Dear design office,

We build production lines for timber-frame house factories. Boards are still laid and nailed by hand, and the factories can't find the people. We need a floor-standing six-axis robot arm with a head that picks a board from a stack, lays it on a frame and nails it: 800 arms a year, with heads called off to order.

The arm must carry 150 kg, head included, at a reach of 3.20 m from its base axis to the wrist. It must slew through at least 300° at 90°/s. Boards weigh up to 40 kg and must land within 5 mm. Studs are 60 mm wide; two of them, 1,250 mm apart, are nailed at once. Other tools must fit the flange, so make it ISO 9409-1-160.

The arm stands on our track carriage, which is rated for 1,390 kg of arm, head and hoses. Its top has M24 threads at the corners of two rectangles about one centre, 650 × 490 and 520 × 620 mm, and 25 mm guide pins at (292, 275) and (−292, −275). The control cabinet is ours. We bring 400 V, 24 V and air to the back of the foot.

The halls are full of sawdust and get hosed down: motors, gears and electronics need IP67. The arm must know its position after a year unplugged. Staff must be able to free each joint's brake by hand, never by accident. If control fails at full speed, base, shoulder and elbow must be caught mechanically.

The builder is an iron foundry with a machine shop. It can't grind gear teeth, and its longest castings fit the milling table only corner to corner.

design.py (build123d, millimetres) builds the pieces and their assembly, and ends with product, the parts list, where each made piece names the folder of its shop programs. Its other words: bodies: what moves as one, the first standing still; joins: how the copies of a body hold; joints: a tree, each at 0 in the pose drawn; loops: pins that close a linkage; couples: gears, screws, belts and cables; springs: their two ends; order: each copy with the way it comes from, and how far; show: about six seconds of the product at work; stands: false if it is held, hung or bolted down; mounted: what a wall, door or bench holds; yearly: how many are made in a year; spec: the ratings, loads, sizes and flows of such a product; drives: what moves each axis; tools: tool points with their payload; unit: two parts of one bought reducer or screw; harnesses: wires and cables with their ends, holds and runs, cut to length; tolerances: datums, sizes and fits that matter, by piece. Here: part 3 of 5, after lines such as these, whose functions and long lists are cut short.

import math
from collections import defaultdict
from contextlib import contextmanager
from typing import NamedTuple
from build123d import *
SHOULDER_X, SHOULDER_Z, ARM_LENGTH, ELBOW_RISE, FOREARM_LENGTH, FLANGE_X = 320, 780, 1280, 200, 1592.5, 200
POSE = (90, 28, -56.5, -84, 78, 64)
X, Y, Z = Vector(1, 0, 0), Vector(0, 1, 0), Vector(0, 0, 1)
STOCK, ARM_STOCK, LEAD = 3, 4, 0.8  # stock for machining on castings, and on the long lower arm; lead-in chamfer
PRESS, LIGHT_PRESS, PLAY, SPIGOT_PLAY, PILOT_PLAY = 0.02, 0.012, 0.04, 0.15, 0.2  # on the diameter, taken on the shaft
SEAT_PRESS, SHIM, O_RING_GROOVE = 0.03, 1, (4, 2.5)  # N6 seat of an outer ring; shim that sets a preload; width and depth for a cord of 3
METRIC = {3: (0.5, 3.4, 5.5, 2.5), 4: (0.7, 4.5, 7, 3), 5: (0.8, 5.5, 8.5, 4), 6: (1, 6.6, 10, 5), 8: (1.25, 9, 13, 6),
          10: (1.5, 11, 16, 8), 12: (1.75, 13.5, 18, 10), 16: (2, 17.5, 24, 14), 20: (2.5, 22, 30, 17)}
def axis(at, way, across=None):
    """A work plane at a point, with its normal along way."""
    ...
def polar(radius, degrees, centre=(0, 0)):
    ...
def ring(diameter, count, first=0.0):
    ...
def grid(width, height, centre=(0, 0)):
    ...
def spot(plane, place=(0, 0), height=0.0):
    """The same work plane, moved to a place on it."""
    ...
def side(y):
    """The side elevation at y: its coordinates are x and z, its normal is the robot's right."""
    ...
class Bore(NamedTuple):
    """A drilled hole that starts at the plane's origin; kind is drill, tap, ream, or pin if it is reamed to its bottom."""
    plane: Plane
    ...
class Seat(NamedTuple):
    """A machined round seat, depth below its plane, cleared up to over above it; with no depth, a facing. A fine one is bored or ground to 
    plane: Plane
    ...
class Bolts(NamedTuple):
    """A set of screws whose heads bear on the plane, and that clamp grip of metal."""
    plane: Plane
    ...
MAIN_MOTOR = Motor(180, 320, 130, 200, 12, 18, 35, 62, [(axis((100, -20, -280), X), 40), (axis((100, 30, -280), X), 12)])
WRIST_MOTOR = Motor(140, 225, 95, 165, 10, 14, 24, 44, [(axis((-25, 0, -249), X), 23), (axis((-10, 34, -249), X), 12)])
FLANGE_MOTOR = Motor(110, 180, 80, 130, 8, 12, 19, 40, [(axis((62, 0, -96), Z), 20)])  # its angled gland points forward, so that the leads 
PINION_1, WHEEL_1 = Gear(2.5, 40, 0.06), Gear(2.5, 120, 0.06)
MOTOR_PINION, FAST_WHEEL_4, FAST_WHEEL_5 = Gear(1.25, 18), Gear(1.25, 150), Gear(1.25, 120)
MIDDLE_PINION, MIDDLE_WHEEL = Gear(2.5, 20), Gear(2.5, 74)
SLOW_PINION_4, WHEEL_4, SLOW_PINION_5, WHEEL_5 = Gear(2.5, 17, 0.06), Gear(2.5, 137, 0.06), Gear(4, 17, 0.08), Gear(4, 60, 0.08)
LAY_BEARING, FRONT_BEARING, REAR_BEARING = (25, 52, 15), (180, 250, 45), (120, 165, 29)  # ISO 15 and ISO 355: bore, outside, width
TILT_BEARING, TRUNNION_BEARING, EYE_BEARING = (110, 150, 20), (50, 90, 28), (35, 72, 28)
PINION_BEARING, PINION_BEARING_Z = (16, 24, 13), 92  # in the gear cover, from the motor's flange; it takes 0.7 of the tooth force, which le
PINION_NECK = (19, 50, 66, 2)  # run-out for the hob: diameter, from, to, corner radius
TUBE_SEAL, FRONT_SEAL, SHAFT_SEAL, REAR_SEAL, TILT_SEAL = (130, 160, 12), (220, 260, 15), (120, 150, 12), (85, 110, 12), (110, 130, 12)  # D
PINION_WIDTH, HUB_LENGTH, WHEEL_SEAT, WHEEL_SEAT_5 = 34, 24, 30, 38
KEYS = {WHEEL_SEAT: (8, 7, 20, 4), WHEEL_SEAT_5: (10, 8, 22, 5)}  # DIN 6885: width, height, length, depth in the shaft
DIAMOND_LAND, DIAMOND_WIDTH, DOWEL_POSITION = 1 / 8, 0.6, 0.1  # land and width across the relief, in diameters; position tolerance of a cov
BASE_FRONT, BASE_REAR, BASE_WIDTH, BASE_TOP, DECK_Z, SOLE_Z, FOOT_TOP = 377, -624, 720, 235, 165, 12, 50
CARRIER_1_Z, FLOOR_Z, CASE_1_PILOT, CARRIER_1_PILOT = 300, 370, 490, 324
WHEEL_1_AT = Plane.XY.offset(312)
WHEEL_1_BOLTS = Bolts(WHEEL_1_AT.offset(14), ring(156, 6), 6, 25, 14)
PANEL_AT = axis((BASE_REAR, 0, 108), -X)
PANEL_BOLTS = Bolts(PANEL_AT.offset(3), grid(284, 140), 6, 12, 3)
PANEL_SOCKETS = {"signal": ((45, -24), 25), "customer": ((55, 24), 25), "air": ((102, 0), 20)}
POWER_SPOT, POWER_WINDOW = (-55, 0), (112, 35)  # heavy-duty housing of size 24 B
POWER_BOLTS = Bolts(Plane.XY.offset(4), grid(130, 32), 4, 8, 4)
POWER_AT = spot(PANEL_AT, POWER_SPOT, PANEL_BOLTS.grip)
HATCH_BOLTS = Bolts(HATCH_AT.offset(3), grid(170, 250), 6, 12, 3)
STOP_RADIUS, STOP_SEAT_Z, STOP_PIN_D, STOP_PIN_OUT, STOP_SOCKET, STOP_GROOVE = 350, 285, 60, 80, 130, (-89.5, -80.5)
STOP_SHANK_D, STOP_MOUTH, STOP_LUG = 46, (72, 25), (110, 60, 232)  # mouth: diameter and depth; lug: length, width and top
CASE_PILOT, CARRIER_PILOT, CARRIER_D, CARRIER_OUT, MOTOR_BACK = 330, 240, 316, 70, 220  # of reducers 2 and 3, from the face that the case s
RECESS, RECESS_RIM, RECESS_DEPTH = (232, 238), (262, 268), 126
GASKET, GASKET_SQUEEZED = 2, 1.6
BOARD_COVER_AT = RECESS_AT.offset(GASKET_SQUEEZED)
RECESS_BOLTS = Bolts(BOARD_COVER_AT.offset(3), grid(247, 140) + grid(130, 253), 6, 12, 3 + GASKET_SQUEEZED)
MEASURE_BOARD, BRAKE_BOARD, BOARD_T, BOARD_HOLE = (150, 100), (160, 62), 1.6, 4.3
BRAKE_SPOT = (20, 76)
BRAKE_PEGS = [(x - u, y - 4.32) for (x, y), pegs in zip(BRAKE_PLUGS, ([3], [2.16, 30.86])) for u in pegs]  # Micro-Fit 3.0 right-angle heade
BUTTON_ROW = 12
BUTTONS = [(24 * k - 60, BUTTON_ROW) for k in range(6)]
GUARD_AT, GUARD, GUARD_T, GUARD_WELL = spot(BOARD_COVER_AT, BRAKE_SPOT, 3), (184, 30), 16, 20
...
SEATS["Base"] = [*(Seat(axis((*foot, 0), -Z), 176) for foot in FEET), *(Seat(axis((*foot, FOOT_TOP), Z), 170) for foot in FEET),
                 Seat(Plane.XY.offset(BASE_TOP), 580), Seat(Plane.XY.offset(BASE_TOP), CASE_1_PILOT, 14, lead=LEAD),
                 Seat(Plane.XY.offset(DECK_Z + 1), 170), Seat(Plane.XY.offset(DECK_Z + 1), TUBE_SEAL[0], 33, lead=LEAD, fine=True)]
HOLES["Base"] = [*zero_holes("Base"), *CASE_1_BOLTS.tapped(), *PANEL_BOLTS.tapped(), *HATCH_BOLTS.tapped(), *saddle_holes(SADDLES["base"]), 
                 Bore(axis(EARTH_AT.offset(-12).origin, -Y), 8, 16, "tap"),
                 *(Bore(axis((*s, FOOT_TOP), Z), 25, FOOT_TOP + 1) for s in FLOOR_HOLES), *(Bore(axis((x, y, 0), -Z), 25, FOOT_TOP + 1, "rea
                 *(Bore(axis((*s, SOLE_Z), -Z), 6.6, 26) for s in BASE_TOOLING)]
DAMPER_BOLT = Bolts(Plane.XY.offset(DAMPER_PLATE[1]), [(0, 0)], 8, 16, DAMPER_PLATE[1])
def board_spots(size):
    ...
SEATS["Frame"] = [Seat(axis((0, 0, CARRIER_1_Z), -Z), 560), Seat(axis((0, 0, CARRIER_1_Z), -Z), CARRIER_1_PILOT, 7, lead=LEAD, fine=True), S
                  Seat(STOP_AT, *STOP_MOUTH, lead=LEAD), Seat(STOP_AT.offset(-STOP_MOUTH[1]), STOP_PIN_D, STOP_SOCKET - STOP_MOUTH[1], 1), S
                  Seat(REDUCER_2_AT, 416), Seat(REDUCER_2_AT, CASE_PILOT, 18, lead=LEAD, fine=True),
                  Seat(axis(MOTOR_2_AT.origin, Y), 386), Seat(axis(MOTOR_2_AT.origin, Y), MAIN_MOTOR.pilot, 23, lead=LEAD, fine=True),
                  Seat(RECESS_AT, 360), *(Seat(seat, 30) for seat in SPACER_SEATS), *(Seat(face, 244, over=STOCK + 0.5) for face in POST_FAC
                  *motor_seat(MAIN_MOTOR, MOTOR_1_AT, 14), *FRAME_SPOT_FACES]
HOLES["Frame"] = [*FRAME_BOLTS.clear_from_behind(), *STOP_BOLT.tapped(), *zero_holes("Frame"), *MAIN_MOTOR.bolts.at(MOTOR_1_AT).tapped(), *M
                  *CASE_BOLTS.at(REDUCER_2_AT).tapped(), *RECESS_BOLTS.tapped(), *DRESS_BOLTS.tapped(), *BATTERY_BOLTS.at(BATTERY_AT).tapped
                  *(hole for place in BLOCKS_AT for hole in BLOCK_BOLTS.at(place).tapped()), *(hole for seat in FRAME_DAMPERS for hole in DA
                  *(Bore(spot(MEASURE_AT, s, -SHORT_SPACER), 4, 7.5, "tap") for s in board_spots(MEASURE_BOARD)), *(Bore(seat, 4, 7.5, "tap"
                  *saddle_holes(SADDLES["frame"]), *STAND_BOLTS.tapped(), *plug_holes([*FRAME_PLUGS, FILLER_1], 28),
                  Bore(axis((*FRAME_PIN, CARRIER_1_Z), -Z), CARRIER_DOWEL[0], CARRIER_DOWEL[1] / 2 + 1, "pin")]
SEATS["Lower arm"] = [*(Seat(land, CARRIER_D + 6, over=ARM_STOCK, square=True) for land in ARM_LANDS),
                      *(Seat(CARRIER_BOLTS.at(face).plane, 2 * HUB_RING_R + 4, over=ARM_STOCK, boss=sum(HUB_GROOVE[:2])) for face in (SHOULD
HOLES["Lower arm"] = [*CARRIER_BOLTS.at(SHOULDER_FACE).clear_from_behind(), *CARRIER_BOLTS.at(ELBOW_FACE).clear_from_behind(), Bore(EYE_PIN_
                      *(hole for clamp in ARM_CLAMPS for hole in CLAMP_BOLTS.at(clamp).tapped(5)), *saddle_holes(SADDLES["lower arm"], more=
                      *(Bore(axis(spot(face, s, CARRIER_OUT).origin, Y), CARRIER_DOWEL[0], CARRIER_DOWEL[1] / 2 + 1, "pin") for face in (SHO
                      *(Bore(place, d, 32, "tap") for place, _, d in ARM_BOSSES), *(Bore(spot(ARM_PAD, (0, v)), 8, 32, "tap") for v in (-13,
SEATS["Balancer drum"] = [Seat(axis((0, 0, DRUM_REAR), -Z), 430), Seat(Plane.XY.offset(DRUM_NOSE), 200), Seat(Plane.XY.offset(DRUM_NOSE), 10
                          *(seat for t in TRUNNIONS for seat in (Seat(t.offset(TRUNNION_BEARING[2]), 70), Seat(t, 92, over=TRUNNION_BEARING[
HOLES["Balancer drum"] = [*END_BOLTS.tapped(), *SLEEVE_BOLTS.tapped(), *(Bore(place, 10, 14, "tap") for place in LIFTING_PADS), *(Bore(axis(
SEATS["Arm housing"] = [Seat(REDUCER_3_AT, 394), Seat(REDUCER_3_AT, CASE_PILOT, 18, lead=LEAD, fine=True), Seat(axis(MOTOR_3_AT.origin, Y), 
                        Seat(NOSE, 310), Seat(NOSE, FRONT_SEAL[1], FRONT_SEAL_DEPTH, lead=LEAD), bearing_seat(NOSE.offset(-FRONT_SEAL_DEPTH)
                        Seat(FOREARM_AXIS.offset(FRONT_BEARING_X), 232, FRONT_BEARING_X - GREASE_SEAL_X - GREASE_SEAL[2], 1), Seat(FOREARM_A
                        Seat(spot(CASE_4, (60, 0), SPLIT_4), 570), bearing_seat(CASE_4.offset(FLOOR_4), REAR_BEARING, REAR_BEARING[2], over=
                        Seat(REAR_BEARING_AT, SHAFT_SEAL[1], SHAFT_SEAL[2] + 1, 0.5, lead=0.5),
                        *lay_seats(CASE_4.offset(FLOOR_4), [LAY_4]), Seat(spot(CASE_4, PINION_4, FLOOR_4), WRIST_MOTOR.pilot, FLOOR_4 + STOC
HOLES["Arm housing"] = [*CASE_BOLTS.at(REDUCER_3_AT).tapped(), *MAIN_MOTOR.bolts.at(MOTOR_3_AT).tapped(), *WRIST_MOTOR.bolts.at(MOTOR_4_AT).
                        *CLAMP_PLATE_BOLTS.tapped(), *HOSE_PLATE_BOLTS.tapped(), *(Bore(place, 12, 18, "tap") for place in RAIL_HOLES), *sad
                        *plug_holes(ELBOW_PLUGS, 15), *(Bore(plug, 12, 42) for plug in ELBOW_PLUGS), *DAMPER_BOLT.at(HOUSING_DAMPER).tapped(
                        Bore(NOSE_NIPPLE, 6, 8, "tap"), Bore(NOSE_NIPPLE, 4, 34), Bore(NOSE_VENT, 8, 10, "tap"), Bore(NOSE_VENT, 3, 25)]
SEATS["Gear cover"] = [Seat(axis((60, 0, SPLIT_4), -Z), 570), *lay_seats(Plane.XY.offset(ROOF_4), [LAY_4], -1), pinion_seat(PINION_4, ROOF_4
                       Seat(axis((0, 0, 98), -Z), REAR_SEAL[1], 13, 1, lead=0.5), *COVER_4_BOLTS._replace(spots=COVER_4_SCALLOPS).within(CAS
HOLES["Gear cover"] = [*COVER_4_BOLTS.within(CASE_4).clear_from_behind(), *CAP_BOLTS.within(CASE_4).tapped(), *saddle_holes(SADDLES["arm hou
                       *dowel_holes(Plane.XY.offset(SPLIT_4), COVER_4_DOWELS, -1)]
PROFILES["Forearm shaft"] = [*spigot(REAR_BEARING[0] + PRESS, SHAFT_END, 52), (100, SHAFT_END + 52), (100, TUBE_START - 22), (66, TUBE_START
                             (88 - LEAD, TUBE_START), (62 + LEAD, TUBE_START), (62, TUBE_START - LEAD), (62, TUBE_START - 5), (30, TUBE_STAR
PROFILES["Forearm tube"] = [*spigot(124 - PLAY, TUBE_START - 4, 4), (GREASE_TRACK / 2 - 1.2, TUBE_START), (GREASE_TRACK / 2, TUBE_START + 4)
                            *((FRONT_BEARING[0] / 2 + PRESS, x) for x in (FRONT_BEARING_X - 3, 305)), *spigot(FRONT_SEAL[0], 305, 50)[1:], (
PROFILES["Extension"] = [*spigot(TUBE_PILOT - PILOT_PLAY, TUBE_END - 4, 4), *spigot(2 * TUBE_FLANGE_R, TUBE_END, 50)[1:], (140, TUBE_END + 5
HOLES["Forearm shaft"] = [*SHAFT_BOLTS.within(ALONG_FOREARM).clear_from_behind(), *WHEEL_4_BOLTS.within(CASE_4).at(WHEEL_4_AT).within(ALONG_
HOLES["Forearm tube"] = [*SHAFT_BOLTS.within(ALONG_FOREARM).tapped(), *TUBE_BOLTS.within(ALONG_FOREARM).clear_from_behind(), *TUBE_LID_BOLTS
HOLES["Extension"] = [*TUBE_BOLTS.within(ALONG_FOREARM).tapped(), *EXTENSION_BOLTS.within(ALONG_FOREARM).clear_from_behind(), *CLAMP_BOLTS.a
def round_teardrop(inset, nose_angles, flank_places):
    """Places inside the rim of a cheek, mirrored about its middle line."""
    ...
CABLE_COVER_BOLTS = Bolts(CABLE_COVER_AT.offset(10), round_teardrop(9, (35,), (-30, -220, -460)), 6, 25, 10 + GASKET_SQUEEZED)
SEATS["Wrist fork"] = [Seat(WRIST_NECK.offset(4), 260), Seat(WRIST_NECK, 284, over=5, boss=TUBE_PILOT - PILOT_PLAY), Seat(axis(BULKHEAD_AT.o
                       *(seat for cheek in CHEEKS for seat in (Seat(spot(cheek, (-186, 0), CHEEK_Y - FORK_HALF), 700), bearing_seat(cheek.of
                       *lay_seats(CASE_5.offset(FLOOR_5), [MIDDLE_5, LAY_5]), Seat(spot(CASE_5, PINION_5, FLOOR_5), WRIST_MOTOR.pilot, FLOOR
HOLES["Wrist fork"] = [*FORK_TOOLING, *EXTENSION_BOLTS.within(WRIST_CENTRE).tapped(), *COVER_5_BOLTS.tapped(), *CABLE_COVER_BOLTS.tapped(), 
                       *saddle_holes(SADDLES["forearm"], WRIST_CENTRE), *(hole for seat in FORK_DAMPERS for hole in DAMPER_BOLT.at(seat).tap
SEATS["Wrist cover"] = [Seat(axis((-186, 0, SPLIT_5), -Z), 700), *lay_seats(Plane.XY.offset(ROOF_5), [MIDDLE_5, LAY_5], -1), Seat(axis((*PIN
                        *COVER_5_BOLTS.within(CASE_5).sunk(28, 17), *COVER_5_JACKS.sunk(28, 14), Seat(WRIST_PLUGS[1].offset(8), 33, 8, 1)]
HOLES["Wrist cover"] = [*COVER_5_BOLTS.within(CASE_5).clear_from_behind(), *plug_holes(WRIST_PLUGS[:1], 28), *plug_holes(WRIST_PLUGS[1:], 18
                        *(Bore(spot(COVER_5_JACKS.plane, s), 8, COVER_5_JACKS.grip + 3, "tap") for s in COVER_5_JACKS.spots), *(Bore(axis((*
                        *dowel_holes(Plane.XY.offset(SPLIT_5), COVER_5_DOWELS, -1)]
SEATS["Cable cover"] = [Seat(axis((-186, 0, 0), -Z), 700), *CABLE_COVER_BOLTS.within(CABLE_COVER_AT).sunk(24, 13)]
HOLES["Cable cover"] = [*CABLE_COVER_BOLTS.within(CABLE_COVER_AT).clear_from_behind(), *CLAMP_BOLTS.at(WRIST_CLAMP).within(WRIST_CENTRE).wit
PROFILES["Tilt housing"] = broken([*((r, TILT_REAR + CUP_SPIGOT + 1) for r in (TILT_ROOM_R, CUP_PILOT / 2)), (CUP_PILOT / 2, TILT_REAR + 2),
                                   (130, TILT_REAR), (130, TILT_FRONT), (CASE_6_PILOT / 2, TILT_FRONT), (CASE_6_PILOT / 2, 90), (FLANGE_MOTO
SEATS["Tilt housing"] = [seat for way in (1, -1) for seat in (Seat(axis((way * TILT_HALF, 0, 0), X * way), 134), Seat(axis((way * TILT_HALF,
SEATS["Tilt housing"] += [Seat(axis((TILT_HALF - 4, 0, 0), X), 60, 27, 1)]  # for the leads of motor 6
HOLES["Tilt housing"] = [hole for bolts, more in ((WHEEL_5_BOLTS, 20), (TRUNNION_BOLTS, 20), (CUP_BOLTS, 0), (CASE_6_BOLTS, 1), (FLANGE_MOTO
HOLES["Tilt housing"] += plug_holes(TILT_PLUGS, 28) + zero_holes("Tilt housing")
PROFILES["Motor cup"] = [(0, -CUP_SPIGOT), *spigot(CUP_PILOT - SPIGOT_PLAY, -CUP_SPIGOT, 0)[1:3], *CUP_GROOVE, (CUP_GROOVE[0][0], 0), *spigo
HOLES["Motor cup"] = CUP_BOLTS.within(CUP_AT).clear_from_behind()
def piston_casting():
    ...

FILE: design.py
PROFILES["Piston"] = broken([(11, -30), (170, -30), (170, 30), (ROD_D / 2 + 0.02, 30), (ROD_D / 2 + 0.02, 22), (11, 22)])


def make_piston():
    """The outer spring sits on z = 0."""
    with BuildPart() as piston:
        add(piston_casting()[0])
        turned(PROFILES["Piston"], mode=Mode.INTERSECT)
    return piston.part

# ================================================================ mouldings and the shroud
def cap_body(inset):
    with BuildPart() as body:
        turned([(0, -inset), (CAP_R - inset, -inset), (CAP_R - 5 - inset, CAP_HEIGHT - inset, 18 - inset), (0, CAP_HEIGHT - inset)])
        for place in CAP_BOLTS.spots:  # a flute over each screw
            turned([(0, -5), (22 + inset, -5), (28 + inset, CAP_HEIGHT + 1), (0, CAP_HEIGHT + 1)], axis((*place, 0), Z, Vector(place)), Mode.SUBTRACT)
            flute = body.faces().sort_by_distance((*place, CAP_HEIGHT / 2))[0]
            fillet(flute.edges().sort_by(Axis.Z)[1:], CAP_FILLET - inset)
    return body.part


def cap_mouth():
    """The notch through which the cables enter the cap."""
    with BuildPart() as mouth:
        slab(outline([(-46, -1), (46, -1), (40, 62, 14), (-40, 62, 14)]), 90, 150, axis((0, 0, 0), Vector(*polar(1, MOUTH_ANGLE)), Vector(*polar(1, MOUTH_ANGLE + 90))))
    return mouth.part


def cap_blank():
    with BuildPart() as blank:
        add(cap_body(0))
        for u, v in CAP_BOLTS.spots:
            slab(hull([(u, v, 9), (0.85 * u, 0.85 * v, 16)]), 0, CAP_WALL)
            fillet(blank.edges().sort_by_distance((0.85 * u, 0.85 * v, CAP_WALL))[0], CAP_WALL / 2)
    return blank.part


def make_rear_cap():
    with BuildPart() as cap:
        add(cap_blank())
        add([cap_body(CAP_WALL), cap_mouth()], mode=Mode.SUBTRACT)
        with Locations(*CAP_BOLTS.spots):
            Cylinder(3.3, 2 * CAP_WALL, mode=Mode.SUBTRACT)
        disc(60, 0, CAP_HEIGHT, mode=Mode.SUBTRACT)  # for the hoses
    return cap.part


def make_damper():
    with BuildPart() as damper:
        lofted([(0, rounded(DAMPER[0], DAMPER[0], 8)), (DAMPER[1], rounded(DAMPER[0] - 4, DAMPER[0] - 4, 7))], edge=2)
        turned([(0, 0), (9, 0), (9.5, DAMPER[1]), (0, DAMPER[1])], mode=Mode.SUBTRACT)
        slab(rounded(DAMPER_PLATE[0], DAMPER_PLATE[0], 5), 0, DAMPER_PLATE[1], mode=Mode.SUBTRACT)
    return damper.part


def shroud_body(inset, past=0.0):
    """The tub's outside, or its inside, carried on past the rim."""
    rim = [a + (a - b) * past / (SHROUD[2][0] - SHROUD[1][0]) for a, b in zip(SHROUD[2], SHROUD[1])]
    floor = [a + (b - a) * inset / (SHROUD[1][0] - SHROUD[0][0]) for a, b in zip(SHROUD[0], SHROUD[1])]
    with BuildPart() as body:
        lofted([(z, rounded(front - back - 2 * inset, 2 * (half - inset), SHROUD_CORNER - inset, ((front + back) / 2, 0))) for z, back, front, half in (rim, SHROUD[1], floor)], edge=24 - inset)
    return body.part


SEATS["Shroud"] = [Seat(axis((423, 0, 0), -X), 220, 35, 1)]
SHROUD_WINDOWS = [rounded(VALVE_FLANGE[0] + 8, VALVE_FLANGE[1] + 8, 10), rounded(110, 50, 10, (20, -165))]  # the shroud goes on over the valve terminal
HOLES["Shroud"] = [*(hole for bolts in (SHROUD_BOLTS, *RIM_BOLTS) for hole in bolts.clear()), *(Bore(axis((HOSE_HOLE[0], way * 440, HOSE_HOLE[1]), Y * way), 25, 30) for way in (-1, 1))]


def make_shroud():
    with BuildPart() as shroud:
        add(shroud_body(0))
        add(shroud_body(SHROUD_WALL, 5), mode=Mode.SUBTRACT)
        machine(SEATS["Shroud"])
        for window in SHROUD_WINDOWS:
            slab(window, -1, SHROUD_WALL + 1, VALVES_AT, Mode.SUBTRACT)
        drill(HOLES["Shroud"])
    return shroud.part


# ================================================================ turned pieces and gears
def wheel_blank(gear, seat=WHEEL_SEAT):
    hub = seat / 2 + 9
    return broken([(seat / 2, 0), (hub, 0), (hub, 3), (gear.tip, 3), (gear.tip, 21), (hub, 21), (hub, HUB_LENGTH - 1), (seat / 2, HUB_LENGTH - 1)], 0.5)


def stepped(*steps):
    """A solid shaft's profile from its (diameter, length) steps."""
    profile, z = [(0, 0)], 0
    for d, length in steps:
        profile += [(d / 2, z), (d / 2, z := z + length)]
    return broken(profile + [(0, z)], 0.5)


JOURNAL, HUB_SEAT, TILT_JOURNAL = (LAY_BEARING[0] + LIGHT_PRESS, LAY_BEARING[2]), WHEEL_SEAT + 2 * PRESS, (TILT_BEARING[0] + PRESS) / 2
TUBE_SEAT, EYE_PIN_D = TUBE_SEAL[0] + 4 * PRESS, EYE_BEARING[0] - PLAY / 2
HUB_SEAT_5, STOP_PIN_R, STOP_GROOVE_D = WHEEL_SEAT_5 + 3 * PRESS, (STOP_PIN_D - PILOT_PLAY) / 2, 51
EYE_SPACER = (EAR_GAP - EYE_BEARING[2]) / 2 - ARM_STOCK  # the eye floats on its pin by as much as the cast ear may lie off the lands
PINION_JOURNAL, PINION_END = PINION_BEARING[0], PINION_BEARING_Z + PINION_BEARING[2] - 1  # h5; the needles run on it
PROFILES |= {
    "Cable tube": broken([(60, -30), (TUBE_SEAT / 2, -30), (TUBE_SEAT / 2, 0), (67, 0), (67, 4), (65, 4), (65, 214), (60, 214)]),
    "Centre wheel": broken([(68, 0), (85, 0), (85, -3), (WHEEL_1.tip, -3), (WHEEL_1.tip, 24), (135, 24), (135, 14), (68, 14)], 0.5),
    "Pinion 1": broken([(MAIN_MOTOR.shaft / 2, 12), (29, 12), (29, 41), (PINION_1.tip, 41), (PINION_1.tip, 67), (MAIN_MOTOR.shaft / 2, 67)], 0.5),
    "Stop pin": [(0, -STOP_SOCKET), (STOP_PIN_R - LEAD, -STOP_SOCKET), (STOP_PIN_R, LEAD - STOP_SOCKET), (STOP_PIN_R, STOP_GROOVE[0]), *((STOP_GROOVE_D / 2, z) for z in STOP_GROOVE), (STOP_PIN_R, STOP_GROOVE[1]),
                 (STOP_PIN_R, -STOP_MOUTH[1] - 7), (STOP_SHANK_D / 2 + 1, -STOP_MOUTH[1] - 3), (STOP_SHANK_D / 2, -STOP_MOUTH[1]),
                 (STOP_SHANK_D / 2, STOP_PIN_OUT - LEAD), (STOP_SHANK_D / 2 - LEAD, STOP_PIN_OUT), (0, STOP_PIN_OUT)],
    "Guide sleeve": broken([(ROD_BUSH[0] / 2, SLEEVE_END), (40, SLEEVE_END), (40, -28), (50 - SPIGOT_PLAY / 2, -28), (50 - SPIGOT_PLAY / 2, 0), (79, 0), (79, 18),
                            (ROD_WIPER[1] / 2, 18), (ROD_WIPER[1] / 2, WIPER_Z), (ROD_BUSH[0] / 2, WIPER_Z)]),
    "Balancer rod": broken([(0, 0), (ROD_D / 2, 0), (ROD_D / 2, ROD_LENGTH), (0, ROD_LENGTH)], 0.5),
    "Eye pin": broken([(0, 2 - EAR_WIDTH), (EYE_PIN_D / 2, 2 - EAR_WIDTH), (EYE_PIN_D / 2, 0), (37, 0), (37, 6), (0, 6)]),
    "Eye spacer": broken([(17.6, 0), (22, 0), (22, EYE_SPACER), (17.6, EYE_SPACER)], 0.4),
    "Motor pinion": [(WRIST_MOTOR.shaft / 2, 12.5), (WRIST_MOTOR.shaft / 2 + 0.5, 12), (17.5, 12), (18, 12.5), (18, PINION_NECK[1]), *((PINION_NECK[0] / 2, z) for z in PINION_NECK[1:3]),
                     (MOTOR_PINION.tip, PINION_NECK[2]), (MOTOR_PINION.tip, 85.5), (MOTOR_PINION.tip - 0.5, 86), (PINION_JOURNAL / 2, 86), (PINION_JOURNAL / 2, PINION_END - 1.5),
                     (PINION_JOURNAL / 2 - 0.6, PINION_END), (0, PINION_END), (0, 45), (WRIST_MOTOR.shaft / 2, 45)],
    "Layshaft": stepped(JOURNAL, (31, 2), (2 * SLOW_PINION_4.tip, PINION_WIDTH), (HUB_SEAT, HUB_LENGTH), JOURNAL),
    "Layshaft 5": stepped(JOURNAL, (31, 2), (2 * SLOW_PINION_5.tip, PINION_WIDTH), (HUB_SEAT_5, HUB_LENGTH), JOURNAL),
    "Middle shaft": stepped(JOURNAL, (HUB_SEAT, 31), (2 * MIDDLE_PINION.tip, 27), (31, 2), JOURNAL),
    "Fast wheel 4": wheel_blank(FAST_WHEEL_4), "Fast wheel 5": wheel_blank(FAST_WHEEL_5), "Middle wheel": wheel_blank(MIDDLE_WHEEL, WHEEL_SEAT_5),
    "Wheel 4": broken([(36, 34), (60.03, 34), (60.03, FLOOR_4 + SHIM), (67, FLOOR_4 + SHIM), (67, 31), (WHEEL_4.tip, 31), (WHEEL_4.tip, 63), (REAR_SEAL[0] / 2, 63), (REAR_SEAL[0] / 2, 112), (36, 112)], 0.5),
    "Wheel 5": broken([(0, 0), (TILT_JOURNAL, 0), (TILT_JOURNAL, 38), (61, 38), (61, 41), (WHEEL_5.tip, 41), (WHEEL_5.tip, 73), (100, 73), (100, 55), (53, 55), (53, 43), (0, 43)], 0.5),
    "Trunnion": broken([(30, 0), (TILT_JOURNAL, 0), (TILT_JOURNAL, 38 + SHIM), (61, 38 + SHIM), (61, 43), (30, 43)]),
    "Cable drum": broken([(32, 0), (CABLE_DRUM_R, 0), (CABLE_DRUM_R, CABLE_DRUM_HEIGHT), *((CABLE_DRUM_R - CABLE_DRUM_WALL, z) for z in (CABLE_DRUM_HEIGHT, CABLE_DRUM_WALL)), (32, CABLE_DRUM_WALL)]),
    "Tool disc": broken([(20, 0), (DISC_R, 0), (DISC_R, 28), (50, 28), (50, 9), (20, 9)]),  # ISO 9409-1-160: recess 100 H7, M12 on 160, dowel 12 H7
    "Tool spacer": broken([(42, -6), (50 - SPIGOT_PLAY / 2, -6), (50 - SPIGOT_PLAY / 2, 0), (98, 0), (98, SPACER_LENGTH), (62.5, SPACER_LENGTH), (62.5, 35), (42, 35)]),
}
TEETH |= {"Centre wheel": (WHEEL_1, -3, 24), "Pinion 1": (PINION_1, 41, 67), "Motor pinion": (MOTOR_PINION, PINION_NECK[2] - PINION_NECK[3], 86), "Middle shaft": (MIDDLE_PINION, 46, 73),
          "Layshaft": (SLOW_PINION_4, 17, 17 + PINION_WIDTH), "Layshaft 5": (SLOW_PINION_5, 17, 17 + PINION_WIDTH),
          "Fast wheel 4": (FAST_WHEEL_4, 3, 21), "Fast wheel 5": (FAST_WHEEL_5, 3, 21), "Middle wheel": (MIDDLE_WHEEL, 3, 21), "Wheel 4": (WHEEL_4, 31, 63), "Wheel 5": (WHEEL_5, 41, 73)}
KEYWAYS = {"Pinion 1": (10, 20.8), "Fast wheel 4": (8, 18.3), "Fast wheel 5": (8, 18.3), "Middle wheel": (10, 22.3)}  # DIN 6885: width, and depth from the axis
KEYSEATS = {name: (seat, axis((seat / 2 - KEYS[seat][3], 0, z), X, Z)) for name, seat, z in (("Layshaft", WHEEL_SEAT, 63), ("Layshaft 5", WHEEL_SEAT_5, 63), ("Middle shaft", WHEEL_SEAT, 34))}
NECKS = {"Motor pinion": PINION_NECK}
CROSS_PIN = axis((18, 0, 30), X)
HOLES["Motor pinion"] = [Bore(CROSS_PIN, 5.97, 37, "ream")]  # tight on the pin
SET_SCREW_Z, SET_SCREW_LENGTH = 24, 8
for name, m, hub in (("Pinion 1", MAIN_MOTOR, 29), ("Arm reducer input", MAIN_MOTOR, MAIN_MOTOR.shaft / 2 + 8), ("Reducer 6 input", FLANGE_MOTOR, FLANGE_MOTOR.shaft / 2 + 8)):
    HOLES[name] = [Bore(axis((0, hub, SET_SCREW_Z), Y), 6, hub - m.shaft / 2 + 3, "tap")]
HOLES["Guide sleeve"] = SLEEVE_BOLTS.within(Plane.XY.offset(DRUM_NOSE)).clear()
HOLES["Eye pin"] = EYE_PIN_BOLT.within(EYE_PIN_AT).clear()
HOLES["Centre wheel"] = WHEEL_1_BOLTS.within(WHEEL_1_AT).clear()
HOLES["Wheel 4"] = WHEEL_4_BOLTS.within(CASE_4).clear_from_behind()
HOLES["Wheel 5"] = WHEEL_5_BOLTS.within(WHEEL_5_AT).clear_from_behind()
HOLES["Trunnion"] = TRUNNION_BOLTS.within(TRUNNION_AT).clear() + CABLE_DRUM_BOLTS.within(TRUNNION_AT).tapped()
DRUM_TIE_AT = axis((*polar(CABLE_DRUM_R, CABLE_DRUM_TIE), SPIRAL_HEIGHT), Vector(*polar(1, CABLE_DRUM_TIE)), Vector(*polar(1, CABLE_DRUM_TIE - 90)))
HOLES["Cable drum"] = [*CABLE_DRUM_BOLTS.within(CABLE_DRUM_AT).clear_from_behind(), *(Bore(spot(DRUM_TIE_AT, (0, v)), 6, CABLE_DRUM_WALL + 1) for v in (-9, 9)),
                       *(Bore(axis(head.plane.origin, -Z), 17, CABLE_DRUM_WALL + 1) for head in TRUNNION_BOLTS.within(CABLE_DRUM_AT).clear())]
HOLES["Tool disc"] = [*DISC_BOLTS.within(DISC_AT).clear(), *(Bore(axis((*s, 28), Z), 12, 32, "tap") for s in ring(160, 12)[1:]), Bore(axis((80, 0, 28), Z), 12, 15, "ream"), *zero_holes("Tool disc")]
HOLES["Tool spacer"] = [*TOOL_BOLTS.within(SPACER_AT).clear_from_behind(), *MASTER_BOLTS.within(SPACER_AT).tapped(), Bore(axis((80, 0, 0), -Z), 12, 16, "ream")]
SEATS["Tool spacer"] = TOOL_BOLTS.within(SPACER_AT).sunk(16)


def turned_piece(name):
    """A turned blank with its rounded neck, teeth, keyway or keyseat, seats and holes."""
    with BuildPart() as piece:
        turned(PROFILES[name])
        if name in NECKS:
            d, *_, radius = NECKS[name]
            fillet(piece.edges().filter_by(GeomType.CIRCLE).filter_by(lambda e: math.isclose(e.radius, d / 2)), radius)
        if name in TEETH:
            teeth(*TEETH[name])
        if name in KEYWAYS:
            width, reach = KEYWAYS[name]
            block((0, reach), (-width / 2, width / 2), (-100, 100), Mode.SUBTRACT)
        if name in KEYSEATS:
            seat, floor = KEYSEATS[name]
            add(floor * make_key(seat), mode=Mode.SUBTRACT)
        machine(SEATS[name])
        if HOLES[name]:
            drill(HOLES[name])
    return piece.part


def make_cable_tube():
    return turned_piece("Cable tube")


def make_centre_wheel():
    return turned_piece("Centre wheel")


def make_pinion_1():
    return turned_piece("Pinion 1")


def make_stop_pin():
    return turned_piece("Stop pin")


def make_guide_sleeve():
    return turned_piece("Guide sleeve")


def make_eye_pin():
    return turned_piece("Eye pin")


def make_eye_spacer():
    return turned_piece("Eye spacer")


def make_motor_pinion():
    return turned_piece("Motor pinion")


def make_layshaft():
    return turned_piece("Layshaft")


def make_layshaft_5():
    return turned_piece("Layshaft 5")


def make_middle_shaft():
    return turned_piece("Middle shaft")


def make_fast_wheel_4():
    return turned_piece("Fast wheel 4")


def make_fast_wheel_5():
    return turned_piece("Fast wheel 5")


def make_middle_wheel():
    return turned_piece("Middle wheel")


def make_wheel_4():
    return turned_piece("Wheel 4")


def make_wheel_5():
    return turned_piece("Wheel 5")


def make_trunnion():
    return turned_piece("Trunnion")


def make_cable_drum():
    width, depth = CABLE_DRUM_WINDOW
    with BuildPart() as piece:
        add(turned_piece("Cable drum"))
        with Locations((CABLE_DRUM_R, 0, SPIRAL_HEIGHT)):
            Box(2 * depth, 2 * CABLE_DRUM_R, width, mode=Mode.SUBTRACT)
    return piece.part


def make_tool_disc():
    return turned_piece("Tool disc")


def make_tool_spacer():
    return turned_piece("Tool spacer")


def make_balancer_rod():
    return turned_piece("Balancer rod")


HOLES["Balancer rod"] = [Bore(axis((0, 0, 0), -Z), 20, 40, "tap"), Bore(Plane.XY.offset(ROD_LENGTH), 20, 40, "tap")]


def eye_distance(angle):
    """From the balancer's trunnions to its eye, with axis 2 at an angle."""
    return math.dist(polar(EAR_RADIUS, 180 - angle, (SHOULDER_X, SHOULDER_Z)), (TRUNNION_X, TRUNNION_Z))


ROD_REAR = eye_distance(POSE[1]) - EYE_NECK - ROD_LENGTH
PISTON_Z = ROD_REAR - 22
SPRING_FITTED = SPRING_SEAT - PISTON_Z


def coil(wire, outside, _):
    with BuildPart() as spring:
        disc(outside, 0, SPRING_FITTED, bore=outside - 2 * wire)
    return spring.part


def make_outer_spring():
    return coil(*OUTER_SPRING)


def make_middle_spring():
    return coil(*MIDDLE_SPRING)


def make_inner_spring():
    return coil(*INNER_SPRING)


def make_core_spring():
    return coil(*CORE_SPRING)


# ================================================================ milled pieces
def eye_outline():
    with BuildSketch() as eye:
        Circle(50)
        Rectangle(EYE_NECK + 2.5, 35, align=(Align.MAX, Align.CENTER))
        fillet(eye.vertices().filter_by(lambda v: -60 < v.X < -30), 9)
    return eye.sketch.face().outer_wire()


PRISMS = {"Bearing block": (outline([(BLOCK_FOOT + 2.5, -99, 4), (BLOCK_FOOT + 2.5, 99, 4), (17.5, 99, 4), (17.5, 58, 6), (-58, 58, 57), (-58, -58, 57), (17.5, -58, 6), (17.5, -99, 4)]), BLOCK_WIDTH),
          "Rod eye": (eye_outline(), 40), "Guide bracket": (rounded(138, 56, 3, (0, 28)), BRACKET_T), "Cage plate": (rounded(150, 184, 8, (0, 108)), CAGE_T),
          "Button guard": (rounded(*GUARD, 8, (0, BUTTON_ROW)), GUARD_T)}
SEATS["Button guard"] = [Seat(axis((*button, GUARD_T), Z), GUARD_WELL, GUARD_T + 1, lead=LEAD) for button in BUTTONS]
HOLES["Button guard"] = GUARD_BOLTS.within(GUARD_AT).clear()
SEATS["Bearing block"] = [bearing_seat(axis((0, 0, 0), -Z), TRUNNION_BEARING, TRUNNION_BEARING[2], lead=LEAD), Seat(axis((0, 0, 0), -Z), 78, TRUNNION_BEARING[2] + 3), *BLOCK_BOLTS.sunk(4)]
HOLES["Bearing block"] = [*BLOCK_BOLTS.clear_from_behind(), Bore(BLOCK_NIPPLE, 6, 16, "tap")]

SEATS["Rod eye"] = [bearing_seat(Plane.XY.offset(40), EYE_BEARING, (40 + EYE_BEARING[2]) / 2, lead=LEAD), Seat(Plane.XY.offset(40), 64, 41)]
HOLES["Rod eye"] = [Bore(axis((-EYE_NECK, 0, 20), -X), 20, 40, "tap"), Bore(EYE_NIPPLE, 6, 17, "tap")]
HOLES["Guide bracket"] = [*BRACKET_BOLTS.clear_from_behind(), *(Bore(place, 6, 16, "tap") for place in SET_SCREWS),
                          *(Bore(axis((*s, BRACKET_T), Z), GUIDE_D, BRACKET_T + 1, "ream") for s in GUIDE_RODS), Bore(axis((0, 36, BRACKET_T), Z), 10, BRACKET_T + 4, "tap")]
SEATS["Cage plate"] = [Seat(axis((0, NAILER_Y, CAGE_T), Z), 96, CAGE_T + 1, lead=0.5)]
HOLES["Cage plate"] = [*NAILER_BOLTS.clear_from_behind(), *(Bore(axis((*s, CAGE_T), Z), GUIDE_D + 2, CAGE_T + 1, "ream") for s in GUIDE_RODS), *(Bore(axis((*s, CAGE_T), Z), 6.6, CAGE_T + 1) for s in TIE_RODS), Bore(axis((0, 36, CAGE_T), Z), 10, CAGE_T + 4, "tap")]
TIE_ROD_D, TIE_ROD_LENGTH = 14, CAGE_HEIGHTS[1] - CAGE_HEIGHTS[0] - CAGE_T
GUIDE_LENGTH = BRACKET_HEIGHTS[2] + BRACKET_T - BRACKET_HEIGHTS[0]
HOLES["Tie rod"] = [Bore(axis((0, 0, 0), -Z), 6, 13, "tap"), Bore(Plane.XY.offset(TIE_ROD_LENGTH), 6, 13, "tap")]


def milled_piece(name):
    wire, thickness = PRISMS[name]
    with BuildPart() as piece:
        slab(wire, 0, thickness)
        machine(SEATS[name])
        drill(HOLES[name])
    return piece.part


def prism_casting(name):
    wire, thickness = PRISMS[name]
    with BuildPart() as outside:
        extrude(Plane.XY.offset(-2) * Face(wire), thickness + 4, dir=Z, taper=1.2)
    with BuildPart() as core:
        turned([(0, -22), (28, -22), (29, -2), (28, thickness + 20), (0, thickness + 20)])
    return outside.part, [core.part] * (name == "Rod eye")


def cast_prism(name):
    """Faced on both sides and at one end."""
    with BuildPart() as piece:
        add(cast_and_machined(name, prism_casting(name)))
        block((-EYE_NECK, BLOCK_FOOT), (-120, 120), (0, PRISMS[name][1]), Mode.INTERSECT)
    return piece.part


def make_bearing_block():
    return cast_prism("Bearing block")


def make_rod_eye():
    return cast_prism("Rod eye")


def make_guide_bracket():
    return milled_piece("Guide bracket")


def make_cage_plate():
    return milled_piece("Cage plate")


def make_button_guard():
    return milled_piece("Button guard")


def make_tie_rod():
    with BuildPart() as rod:
        disc(TIE_ROD_D, 0, TIE_ROD_LENGTH)
        drill(HOLES["Tie rod"])
    return rod.part


def make_guide_rod():
    with BuildPart() as rod:
        disc(GUIDE_D, 0, GUIDE_LENGTH)
    return rod.part


# ================================================================ sheet and plate
class Sheet(NamedTuple):
    """A flat blank with its round holes (place, diameter), windows, and bends (x, angle) along y, at a radius of one thickness."""
    t: float
    corners: list
    holes: list = ()
    windows: list = ()
    bends: list = ()

    def allowance(self, angle):
        return math.radians(abs(angle)) * self.t * 1.38

    def hinge(self, x, angle):
        return Vector(x - self.allowance(angle) / 2, 0, 2 * self.t if angle > 0 else -self.t)

    def swing(self, x, angle, share=1.0):
        return Pos(self.hinge(x, angle)) * Rot(0, -angle * share, 0) * Pos(-self.hinge(x, angle))

    def folded(self, place):
        """Where a place on the blank's underside comes to lie."""
        moved = Location()
        for x, angle in self.bends:
            if x < place[0]:
                moved = moved * self.swing(x, angle) * Pos(-self.allowance(angle), 0, 0)
        return moved * Pos(*place)


def rectangle(width, height, radius, centre=(0, 0)):
    return [(*corner, radius) for corner in grid(width, height, centre)]


def teardrop_corners(inset):
    """The outline of a cheek, as four rounded corners."""
    (_, _, large), (tail, _, small) = TEARDROP
    nose, rear, *_ = round_teardrop(inset, (), (large - inset, tail - small + inset))
    half = [(*nose, large - inset - 1), (*rear, small - inset - 1)]
    return half + [(x, -z, r) for x, z, r in half[::-1]]


def screw_holes(bolts):
    return [(s, METRIC[bolts.d][1]) for s in bolts.spots]


DRESS_AT = axis((0, DRESS_Y, 0), -Y, Z)
DRESS_JOINT, ANGLE_JOINT, JOINT_SPOTS = (750, 249), (108, -97), [(0, -13), (0, 13)]  # where the two blanks are screwed together
DRESS_SPOTS = [(744, 366), (744, 491)]  # screws for a second holder
SPINE_AT, RIB_AT, SOLE_AT, DECK_AT = axis((SPINE_X, 0, 0), X), axis((RIB_X, 0, 0), X), Plane.XY.offset(SOLE_HEIGHT), Plane.XY.offset(DECK_HEIGHT)
SHEETS = {
    "Connector plate": Sheet(3, rectangle(304, 160, 8), screw_holes(PANEL_BOLTS) + [(s, d + 0.4) for s, d in PANEL_SOCKETS.values()], [rectangle(*POWER_WINDOW, 3, POWER_SPOT)]),
    "Base cover": Sheet(3, rectangle(190, 270, 12), screw_holes(HATCH_BOLTS)),
    "Board cover": Sheet(3, rectangle(*RECESS_RIM, 28), screw_holes(RECESS_BOLTS) + [((u + BRAKE_SPOT[0], v + BRAKE_SPOT[1]), 14) for u, v in BUTTONS]),
    "Board gasket": Sheet(GASKET, rectangle(*RECESS_RIM, 28), screw_holes(RECESS_BOLTS), [rectangle(*RECESS, 16)]),
    "Wrist gasket": Sheet(GASKET, teardrop_corners(1), screw_holes(CABLE_COVER_BOLTS), [teardrop_corners(17)]),
    "Damper plate": Sheet(DAMPER_PLATE[1], rectangle(DAMPER_PLATE[0], DAMPER_PLATE[0], 5), screw_holes(DAMPER_BOLT)),
    "End plate": Sheet(END_PLATE_T, [(*polar(222, 22.5 + 45 * k), 150) for k in range(8)], screw_holes(END_BOLTS) + [((0, 0), 120)]),
    "Balancer lid": Sheet(6, rectangle(184, 184, 91), screw_holes(LID_BOLTS)),
    "Tube lid": Sheet(3, rectangle(150, 90, 20), screw_holes(TUBE_LID_BOLTS)),
    "Cable saddle": Sheet(SADDLE_BOLT.grip, rectangle(86, 24, 3, (-14, 0)), screw_holes(SADDLE_BOLT), bends=[(-27, 90), (-10, -90)]),
    "Cable stand": Sheet(STAND_BOLTS.grip, rectangle(290, 40, 8, (121, 0)), screw_holes(STAND_BOLTS), bends=[(32, 57)]),
    "Hose plate": Sheet(HOSE_PLATE_BOLTS.grip, rectangle(230, 70, 6, (70, 0)), screw_holes(HOSE_PLATE_BOLTS), bends=[(60, 90), (115, -90)]),
    "Dress bracket": Sheet(4, [(552, 305, 8), (700, 226, 8), (772, 218, 8), (782, 392, 45), (855, 445, 60), (985, 490), (1090, 490, 6), (1090, 580, 6), (985, 580), (825, 544, 200), (750, 545, 60), (552, 462, 8)],
                           [((z, -x), 11) for x, z in DRESS_BOLTS.spots] + [(s, 9) for s in [*DRESS_SPOTS, (590, 432)]] + [((DRESS_JOINT[0], DRESS_JOINT[1] + v), 7) for _, v in JOINT_SPOTS], bends=[(618, 70), (709, -70), (1020, -90)]),
    "Clamp angle": Sheet(4, [(-68, -22, 4), (30, -22, 10), (45, -124, 4), (122, -124, 4), (122, -68, 4), (102, -60, 4), (102, 22, 4), (-68, 22, 4)],
                         [((v, 0), 9) for _, v in CLAMP_BOLTS.spots] + [((ANGLE_JOINT[0], ANGLE_JOINT[1] + v), 7) for _, v in JOINT_SPOTS], bends=[(73, 90)]),
    "Swivel stop": Sheet(4, [(73.5, -35, 2), (90, -35, 5), (96, -15, 2), (305, -15, 5), (305, 15, 5), (96, 15, 2), (90, 35, 5), (73.5, 35, 2), (81, 17), (81, -17)],
                         [(tuple(h.plane.origin)[:2], h.d) for h in SWIVEL_STOP_BOLTS.within(SWIVEL_STOP_AT).clear()] + [(s, 9) for s in SWIVEL_SPOTS], bends=[(103.5, 90), (200, -45), (235, 45)]),
    "Clamp plate": Sheet(12, rectangle(40, 202, 8, (0, 32)), screw_holes(CLAMP_PLATE_BOLTS)),
    "Head spine": Sheet(SPINE_T, [(-SPINE_WIDTH / 2, SOLE_HEIGHT + PLATE_T), (SPINE_WIDTH / 2, SOLE_HEIGHT + PLATE_T), (SPINE_WIDTH / 2, DECK_HEIGHT), (-SPINE_WIDTH / 2, DECK_HEIGHT)],
                        [((0, 0), 100)], [rectangle(150, 240, 30, (0, 280)), rectangle(150, 120, 30, (0, -200))]),
    "Head sole": Sheet(PLATE_T, rectangle(190, 440, 10, (575, -80)), [(tuple(VALVES_AT.origin)[:2], VALVE_WINDOW)]),
    "Head gusset": Sheet(PLATE_T, [(SPINE_X + SPINE_T, -100), (SPINE_X + 50, -100), (RIB_X, DECK_HEIGHT - RIB_DEPTH), (RIB_X, DECK_HEIGHT), (SPINE_X + SPINE_T, DECK_HEIGHT)], windows=[[(530, 10, 15), (750, 405, 15), (530, 405, 15)]]),
    "Head rib": Sheet(PLATE_T, [(way * rim_half(z), z) for way in (1, -1) for z in (DECK_HEIGHT - RIB_DEPTH, DECK_HEIGHT)[::way]]),
    "Head deck": Sheet(PLATE_T, [(455, -455, 20), (820, -455, 10), (835, -502, 3), (980, -502, 3), (980, 502, 3), (835, 502, 3), (820, 455, 10), (455, 455, 20)],
                       windows=[rectangle(254, width, 30, (657, y)) for y, width in ((-255, 200), (0, 160), (255, 200))] + [rectangle(70, 660, 30, (SLOT_X, 0))]),
    "Nailer plate": Sheet(PLATE_T, [(-70, 20, 6), (70, 20, 6), (70, DECK_HEIGHT), (-70, DECK_HEIGHT)]),
}
ANGLE_BOLTS = Bolts(Plane(DRESS_AT.location * SHEETS["Dress bracket"].folded(DRESS_JOINT)).offset(4), JOINT_SPOTS, 6, 16, 8)
SPARE_BOLTS = Bolts(Plane(DRESS_AT.location * SHEETS["Dress bracket"].folded((DRESS_SPOTS[0][0], 0))).offset(4), [(0, v) for _, v in DRESS_SPOTS], 8, 16, 4)
ANGLE_AT = Plane(ANGLE_BOLTS.plane.offset(-4).location * Rot(180, 0, 0) * SHEETS["Clamp angle"].folded(ANGLE_JOINT).inverse())
SWIVEL_BOLTS = Bolts(Plane(SWIVEL_STOP_AT.location * SHEETS["Swivel stop"].folded(SWIVEL_SPOTS[0]) * Rot(180, 0, 0)), [(u - SWIVEL_SPOTS[0][0], v) for u, v in SWIVEL_SPOTS], 8, 20, 4)
FRAME_CLAMP = axis(ANGLE_AT.offset(4).origin, Z)
HOLES["Clamp plate"] = CLAMP_BOLTS.at(Plane.XY.offset(12)).tapped(1) + saddle_holes(SADDLES["arm housing"][:1], CLAMP_PLATE_AT)
NAILER_PLATE_AT = axis((0, -PLATE_T, 0), Y, -X)
HOLES["End plate"] = [h._replace(depth=END_PLATE_T + 3) for h in LID_BOLTS.within(END_PLATE_AT).tapped()]
HOLES["Head sole"] = [h._replace(depth=15) for bolts in (SHROUD_BOLTS, VALVE_BOLTS) for h in bolts.within(SOLE_AT).tapped()]
HOLES["Head gusset"] = saddle_holes(SADDLES["head"][1:], side(GUSSET_Y))
HOLES["Head rib"] = [hole for bolts in RIM_BOLTS for hole in bolts.within(RIB_AT).tapped()]
HOLES["Head deck"] = [Bore(axis((*s, PLATE_T), Z), 16, PLATE_T + 5, "tap") for s in LARGE_CUPS + SMALL_CUPS] + [hole for place in HANDLES_AT for hole in HANDLE_BOLTS.at(place).within(DECK_AT).clear()]
HOLES["Head spine"] = SPINE_BOLTS.within(SPINE_AT).tapped()
HOLES["Board cover"] = GUARD_BOLTS.within(BOARD_COVER_AT).tapped()
HOLES["Connector plate"] = POWER_BOLTS.at(POWER_AT).within(PANEL_AT).tapped()
HOLES["Nailer plate"] = [h._replace(depth=15) for z in BRACKET_HEIGHTS for h in BRACKET_BOLTS.at(Plane.XY.offset(z)).within(NAILER_PLATE_AT).tapped()]


def sheet_piece(name):
    """The blank, folded flange by flange."""
    sheet = SHEETS[name]
    blank = Face(outline(sheet.corners), [Wire.make_circle(d / 2, Plane((*s, 0))) for s, d in sheet.holes] + [outline(w) for w in sheet.windows])
    strip = lambda a, b: (blank & Face(outline(grid(b - a, 4000, ((a + b) / 2, 0))))).face()
    with BuildPart() as piece:
        place, start = Location(), -2000
        for x, angle in sheet.bends:
            half = sheet.allowance(angle) / 2
            add(place * Solid.extrude(strip(start, x - half), Z * sheet.t))
            ends = [strip(x - half, x + half).edges().filter_by(Axis.Y).sort_by(Axis.X)[k].bounding_box() for k in (0, -1)]
            across = lambda share: [a + (b - a) * share for a, b in ((ends[0].min.Y, ends[1].min.Y), (ends[0].max.Y, ends[1].max.Y))]
            section = lambda low, high: Wire.make_polygon([(x - half, low, 0), (x - half, high, 0), (x - half, high, sheet.t), (x - half, low, sheet.t)])
            if math.dist(across(0), across(1)) < 1e-4:
                add(place * Solid.revolve(Face(section(*across(0))), abs(angle), Axis(sheet.hinge(x, angle), Y * -angle)))
            else:
                add(place * Solid.make_loft([sheet.swing(x, angle, k / 6) * section(*across(k / 6)) for k in range(7)]))
            place, start = place * sheet.swing(x, angle) * Pos(-2 * half, 0, 0), x + half
        add(place * Solid.extrude(strip(start, 2000), Z * sheet.t))
        if HOLES[name]:
            drill(HOLES[name])
    return piece.part


def make_connector_plate():
    return sheet_piece("Connector plate")


def make_base_cover():
    return sheet_piece("Base cover")


def make_board_cover():
    return sheet_piece("Board cover")


def make_board_gasket():
    return sheet_piece("Board gasket")


def make_wrist_gasket():
    return sheet_piece("Wrist gasket")


def make_damper_plate():
    return sheet_piece("Damper plate")


def make_end_plate():
    return sheet_piece("End plate")


def make_balancer_lid():
    return sheet_piece("Balancer lid")


def make_tube_lid():
    return sheet_piece("Tube lid")


def make_cable_saddle():
    return sheet_piece("Cable saddle")


def make_cable_stand():
    return sheet_piece("Cable stand")


def make_hose_plate():
    return sheet_piece("Hose plate")


def make_dress_bracket():
    return sheet_piece("Dress bracket")


def make_clamp_angle():
    return sheet_piece("Clamp angle")


def make_swivel_stop():
    return sheet_piece("Swivel stop")


def make_clamp_plate():
    return sheet_piece("Clamp plate")


def make_head_spine():
    return sheet_piece("Head spine")


def make_head_sole():
    return sheet_piece("Head sole")


def make_head_gusset():
    return sheet_piece("Head gusset")


def make_head_rib():
    return sheet_piece("Head rib")


def make_head_deck():
    return sheet_piece("Head deck")


def make_nailer_plate():
    return sheet_piece("Nailer plate")


def bare_board(size, pegs=()):
    with BuildPart() as board:
        with BuildSketch():
            Rectangle(*size)
            with Locations(*board_spots(size)):
                Circle(BOARD_HOLE / 2, mode=Mode.SUBTRACT)
            for peg in pegs:
                with Locations(peg):
                    Circle(1.5, mode=Mode.SUBTRACT)
        extrude(amount=BOARD_T)
    return board.part


def make_measurement_board():
    return bare_board(MEASURE_BOARD)


def make_brake_board():
    return bare_board(BRAKE_BOARD, BRAKE_PEGS)


# ================================================================ bought parts
def round_part(profile, name=""):
    with BuildPart() as part:
        turned(profile)
        if HOLES[name]:
            drill(HOLES[name])
    return part.part


def plain_ring(bore, outside, width):
    return round_part([(bore / 2, 0), (outside / 2, 0), (outside / 2, width), (bore / 2, width)])


def hexagon(across):
    return outline(ring(across / math.cos(math.pi / 6), 6))


def make_screw(d, length):
    """ISO 4762."""
    _, _, head, key = METRIC[d]
    with BuildPart() as screw:
        turned([(0, -length), (d / 2 - 0.6, -length), (d / 2, 0.6 - length), (d / 2, 0), (head / 2, 0), (head / 2, 0.9 * d), (0.44 * head, d), (0, d)])
        slab(hexagon(key), 0.45 * d, d, mode=Mode.SUBTRACT)
    return screw.part


def make_nut(d, across, height):
    with BuildPart() as nut:
        slab(hexagon(across), 0, height)
        disc(d, 0, height, mode=Mode.SUBTRACT)
    return nut.part


def make_set_screw(d):
    """ISO 4026."""
    with BuildPart() as screw:
        turned([(0, -SET_SCREW_LENGTH), (d / 2 - 0.6, -SET_SCREW_LENGTH), (d / 2, 0.6 - SET_SCREW_LENGTH), (d / 2, 0), (0, 0)])
        slab(hexagon(d / 2), -3.5, 0, mode=Mode.SUBTRACT)
    return screw.part


def make_dowel(d, length):
    return round_part(broken([(0, 0), (d / 2, 0), (d / 2, length), (0, length)], 0.6))


def make_diamond_pin(d, length, play):
    """The shank is round; the head bears on two lands across x, and is relieved along it."""
    r, land, half, shank = (d - play) / 2, d * DIAMOND_LAND / 2, d * DIAMOND_WIDTH / 2, length / 2 - 1
    with BuildPart() as pin:
        turned([(0, shank), (r, shank), (r, length - 2), (r - 0.6, length), (0, length)])
        slab(outline([(half, 0), (land, r), (-land, r), (-half, 0), (-land, -r), (land, -r)]), shank, length, mode=Mode.INTERSECT)
        turned([(0, 0), (d / 2 - 0.6, 0), (d / 2, 0.6), (d / 2, shank), (0, shank)])
    return pin.part


def make_key(seat):
    width, height, length, _ = KEYS[seat]
    with BuildPart() as key:
        with BuildSketch():
            SlotOverall(length, width)
        extrude(amount=height)
    return key.part

def make_damper_screw():
    """ISO 7380 M8."""
    with BuildPart() as screw:
        turned([(0, -DAMPER_BOLT.length), (3.4, -DAMPER_BOLT.length), (4, 0.6 - DAMPER_BOLT.length), (4, 0), (7, 0), (7, 1), (5.6, 3.2, 4), (3.2, 4.4), (0, 4.4)])
        slab(hexagon(5), 1.8, 4.4, mode=Mode.SUBTRACT)
    return screw.part


def make_shear_screw():
    """M10, as its hexagon leaves it on shearing off: with a smooth cone for a head."""
    end = -END_BOLTS.length
    return round_part([(0, end), (4.4, end), (5, end + 0.6), (5, 0), (8, 0), (8, 1), (4, 6), (0, 6)])


def make_grease_nipple():
    """DIN 71412 A M6."""
    with BuildPart() as nipple:
        turned([(0, -5.5), (3, -5.5), (3, 3), (2.2, 5), (3.6, 7.5, 1.5), (2, 10), (0, 10)])
        slab(hexagon(7), 0, 3)
    return nipple.part


def make_handle():
    span = 2 * HANDLE_BOLTS.spots[1][0]
    with BuildPart() as handle:
        slab(outline([(-span / 2 - 6, 0), (span / 2 + 6, 0), (span / 2 + 6, 30, 12), (-span / 2 - 6, 30, 12)]), -6, 6, Plane.XZ)
        slab(rounded(span - 12, 44, 5), -6, 6, Plane.XZ, Mode.SUBTRACT)
        drill(HOLES["Handle"])
    return handle.part


def make_o_ring(pilot):
    with BuildPart() as seal:
        Torus(pilot / 2 - O_RING_GROOVE[1] + 1.5, 1.5)
    return seal.part


def make_oil_plug():
    with BuildPart() as plug:
        turned([(0, -12), (10, -12), (10, 0), (15, 0), (15, 5, 1), (0, 5)])
        slab(hexagon(10), -2, 5, mode=Mode.SUBTRACT)
    return plug.part


def make_inner_ring(bore, outside, width):
    """With its balls or rollers, drawn as one band"""
    a, b = bore / 2 + (outside - bore) * 0.15, bore / 2 + (outside - bore) * 0.39
    return round_part([(bore / 2, 0), (a, 0), (a, width / 4), (b, width / 4), (b, width * 3 / 4), (a, width * 3 / 4), (a, width), (bore / 2, width)])


def make_outer_ring(bore, outside, width):
    a, b, r = bore / 2 + (outside - bore) * 0.33, bore / 2 + (outside - bore) * 0.39 + 0.02, outside / 2
    return round_part([(a, 0), (r, 0), (r, width), (a, width), (a, width * 3 / 4 + 0.02), (b, width * 3 / 4 + 0.02), (b, width / 4 - 0.02), (a, width / 4 - 0.02)])


def make_lay_ring(inner):
    """NJ 205 comes apart: the inner ring has one rib, toward the gears, and the outer keeps the rollers, drawn as one band"""
    (bore, outside, width), race, ribs, roller = LAY_BEARING, 15.75, (17.4, 21.9), (3, 12)
    if inner:
        return round_part([(bore / 2, 0), (race - 0.6, 0), (race, 2), (race, roller[1] + 0.02), (ribs[0], roller[1] + 0.02), (ribs[0], width), (bore / 2, width)])
    return round_part([(ribs[1], 0), (outside / 2, 0), (outside / 2, width), (ribs[1], width), (ribs[1], roller[1]), (race + 0.02, roller[1]), (race + 0.02, roller[0]), (ribs[1], roller[0])])


def make_lip_seal(shaft, outside, width):
    """As sold: the rubber jacket is larger than its seat, and the lip smaller than its shaft."""
    r, R = shaft / 2 - 0.3, outside / 2 + 0.15
    return round_part([(r + 2, 0), (R, 0), (R, width), (R - 2.5, width), (R - 2.5, 2.5), (r + 4, 2.5), (r + 3, width - 2), (r, width - 2), (r, width - 4)])


def make_motor(m):
    """Flange, stator and rear cover, with the sockets; those behind the cover, and a gland along the side, are angled."""
    with BuildPart() as motor:
        slab(rounded(m.side, m.side, 12), -m.flange, 0)
        slab(rounded(m.side - 8, m.side - 8, 12), -0.72 * m.length, -m.flange)
        slab(rounded(m.side - 2, m.side - 2, 12), -m.length, -0.72 * m.length, edge=4)
        disc(m.circle + 2 * m.screw + 1, -m.length, 0, mode=Mode.INTERSECT)
        for place in m.bolts.spots:
            notch = METRIC[m.screw][2] + 4
            slab(rounded(3 * notch, 3 * notch, notch / 2, [c + math.copysign(notch, c) for c in place]), -m.length, -m.flange, mode=Mode.SUBTRACT)
        r = (m.pilot - PLAY) / 2
        turned([(0, 0), (r, 0), *grooved(m.pilot, PLAY, 4), (r, 8), (r - 1, 9), (0, 9)])
        for mouth, d in m.sockets:
            disc(d + 3, -16, 0, mouth)
            if mouth.origin.Z < -m.length:
                slab(rounded(24, d + 5, 4, tuple(mouth.offset(-22).origin)[:2]), mouth.origin.Z - d / 2 - 3, -m.length)
            elif mouth.z_dir == Z:
                slab(rounded(d + 5, d + 5, 4, (-1, 0)), -34, -12, mouth)
        disc(0.56 * m.side, 10 - m.length, -20, mode=Mode.SUBTRACT)
        disc(m.shaft + 6.06, -20, 9, mode=Mode.SUBTRACT)
        drill(m.bolts.clear())
    return motor.part


def make_rotor(m):
    with BuildPart() as rotor:
        disc(m.shaft + 6, 10.1 - m.length, 12)
        disc(0.55 * m.side, -0.62 * m.length, -20.1)
        turned(broken([(0, 10), ((m.shaft + LIGHT_PRESS) / 2, 10), ((m.shaft + LIGHT_PRESS) / 2, m.shaft_length), (0, m.shaft_length)]))
        if m is WRIST_MOTOR:
            disc(6, -40, 0, CROSS_PIN, mode=Mode.SUBTRACT)
        else:
            half = 5 if m is MAIN_MOTOR else 3
            block((0, m.shaft / 2 + 2.5), (-half, half), (16, m.shaft_length - 4))
    return rotor.part


def make_brake(m):
    return plain_ring(m.shaft + 7, 0.56 * m.side, round(0.16 * m.length))


def make_resolver(m):
    return plain_ring(m.shaft + 7, 0.56 * m.side, 14)


def make_input_gear(name, m, length, d):
    """A reducer's input gear, keyed on the motor's shaft."""
    half = 5 if m is MAIN_MOTOR else 3
    with BuildPart() as gear:
        sleeve, end = m.shaft / 2 + 8, m.shaft_length + 1
        turned([(m.shaft / 2, 12), (sleeve, 12), (sleeve, end + 5), (d / 2 - 3, end + 10), (d / 2 - 3, length - 18), (d / 2, length - 18), (d / 2, length), (0, length), (0, end), (m.shaft / 2, end)])
        block((0, m.shaft / 2 + 3), (-half, half), (12, end), Mode.SUBTRACT)
        drill(HOLES[name])
    return gear.part


BOUGHT_PROFILES = {
    "Reducer 1 case": [(207, 172), (238, 172), (238, 222), ((CASE_1_PILOT - PILOT_PLAY) / 2, 222), ((CASE_1_PILOT - PILOT_PLAY) / 2, BASE_TOP), (275, BASE_TOP), (275, 262), (248, 262), (248, 293), (207, 293), (207, 250), (215, 250), (215, 215), (207, 215)],
    "Reducer 1 carrier": [(85.1, 174), (206.9, 174), (206.9, 215.05), (214.95, 215.05), (214.95, 249.95), (206.9, 249.95), (206.9, CARRIER_1_Z), ((CARRIER_1_PILOT - PLAY) / 2, CARRIER_1_Z), ((CARRIER_1_PILOT - PLAY) / 2, 305),
                          (85.1, 305), (85.1, 260), (95, 260), (95, 240), (85.1, 240)],
    "Reducer 1 input": [(68, 180), (84.98, 180), (84.98, 240.05), (94.95, 240.05), (94.95, 259.95), (84.98, 259.95), (84.98, 312), (68, 312)],
    "Arm reducer case": [(140, -37), (160, -37), (160, -16), ((CASE_PILOT - PLAY) / 2, -16), *grooved(CASE_PILOT, PLAY, -8), ((CASE_PILOT - PLAY) / 2, 0), (190, 0), (190, 30), (166, 30), (166, 58), (153, 58), (153, 20), (157, 20), (157, 0), (140, 0)],
    "Arm reducer carrier": [(22, -35), (139.9, -35), (139.9, 0.05), (156.95, 0.05), (156.95, 19.95), (152.9, 19.95), (152.9, 59), (CARRIER_D / 2, 59), (CARRIER_D / 2, CARRIER_OUT),
                            (CARRIER_PILOT / 2 - 0.02, CARRIER_OUT), (CARRIER_PILOT / 2 - 0.02, CARRIER_OUT + 4), (CARRIER_PILOT / 2 - 1, CARRIER_OUT + 5), (0, CARRIER_OUT + 5), (0, 10), (22, 10)],
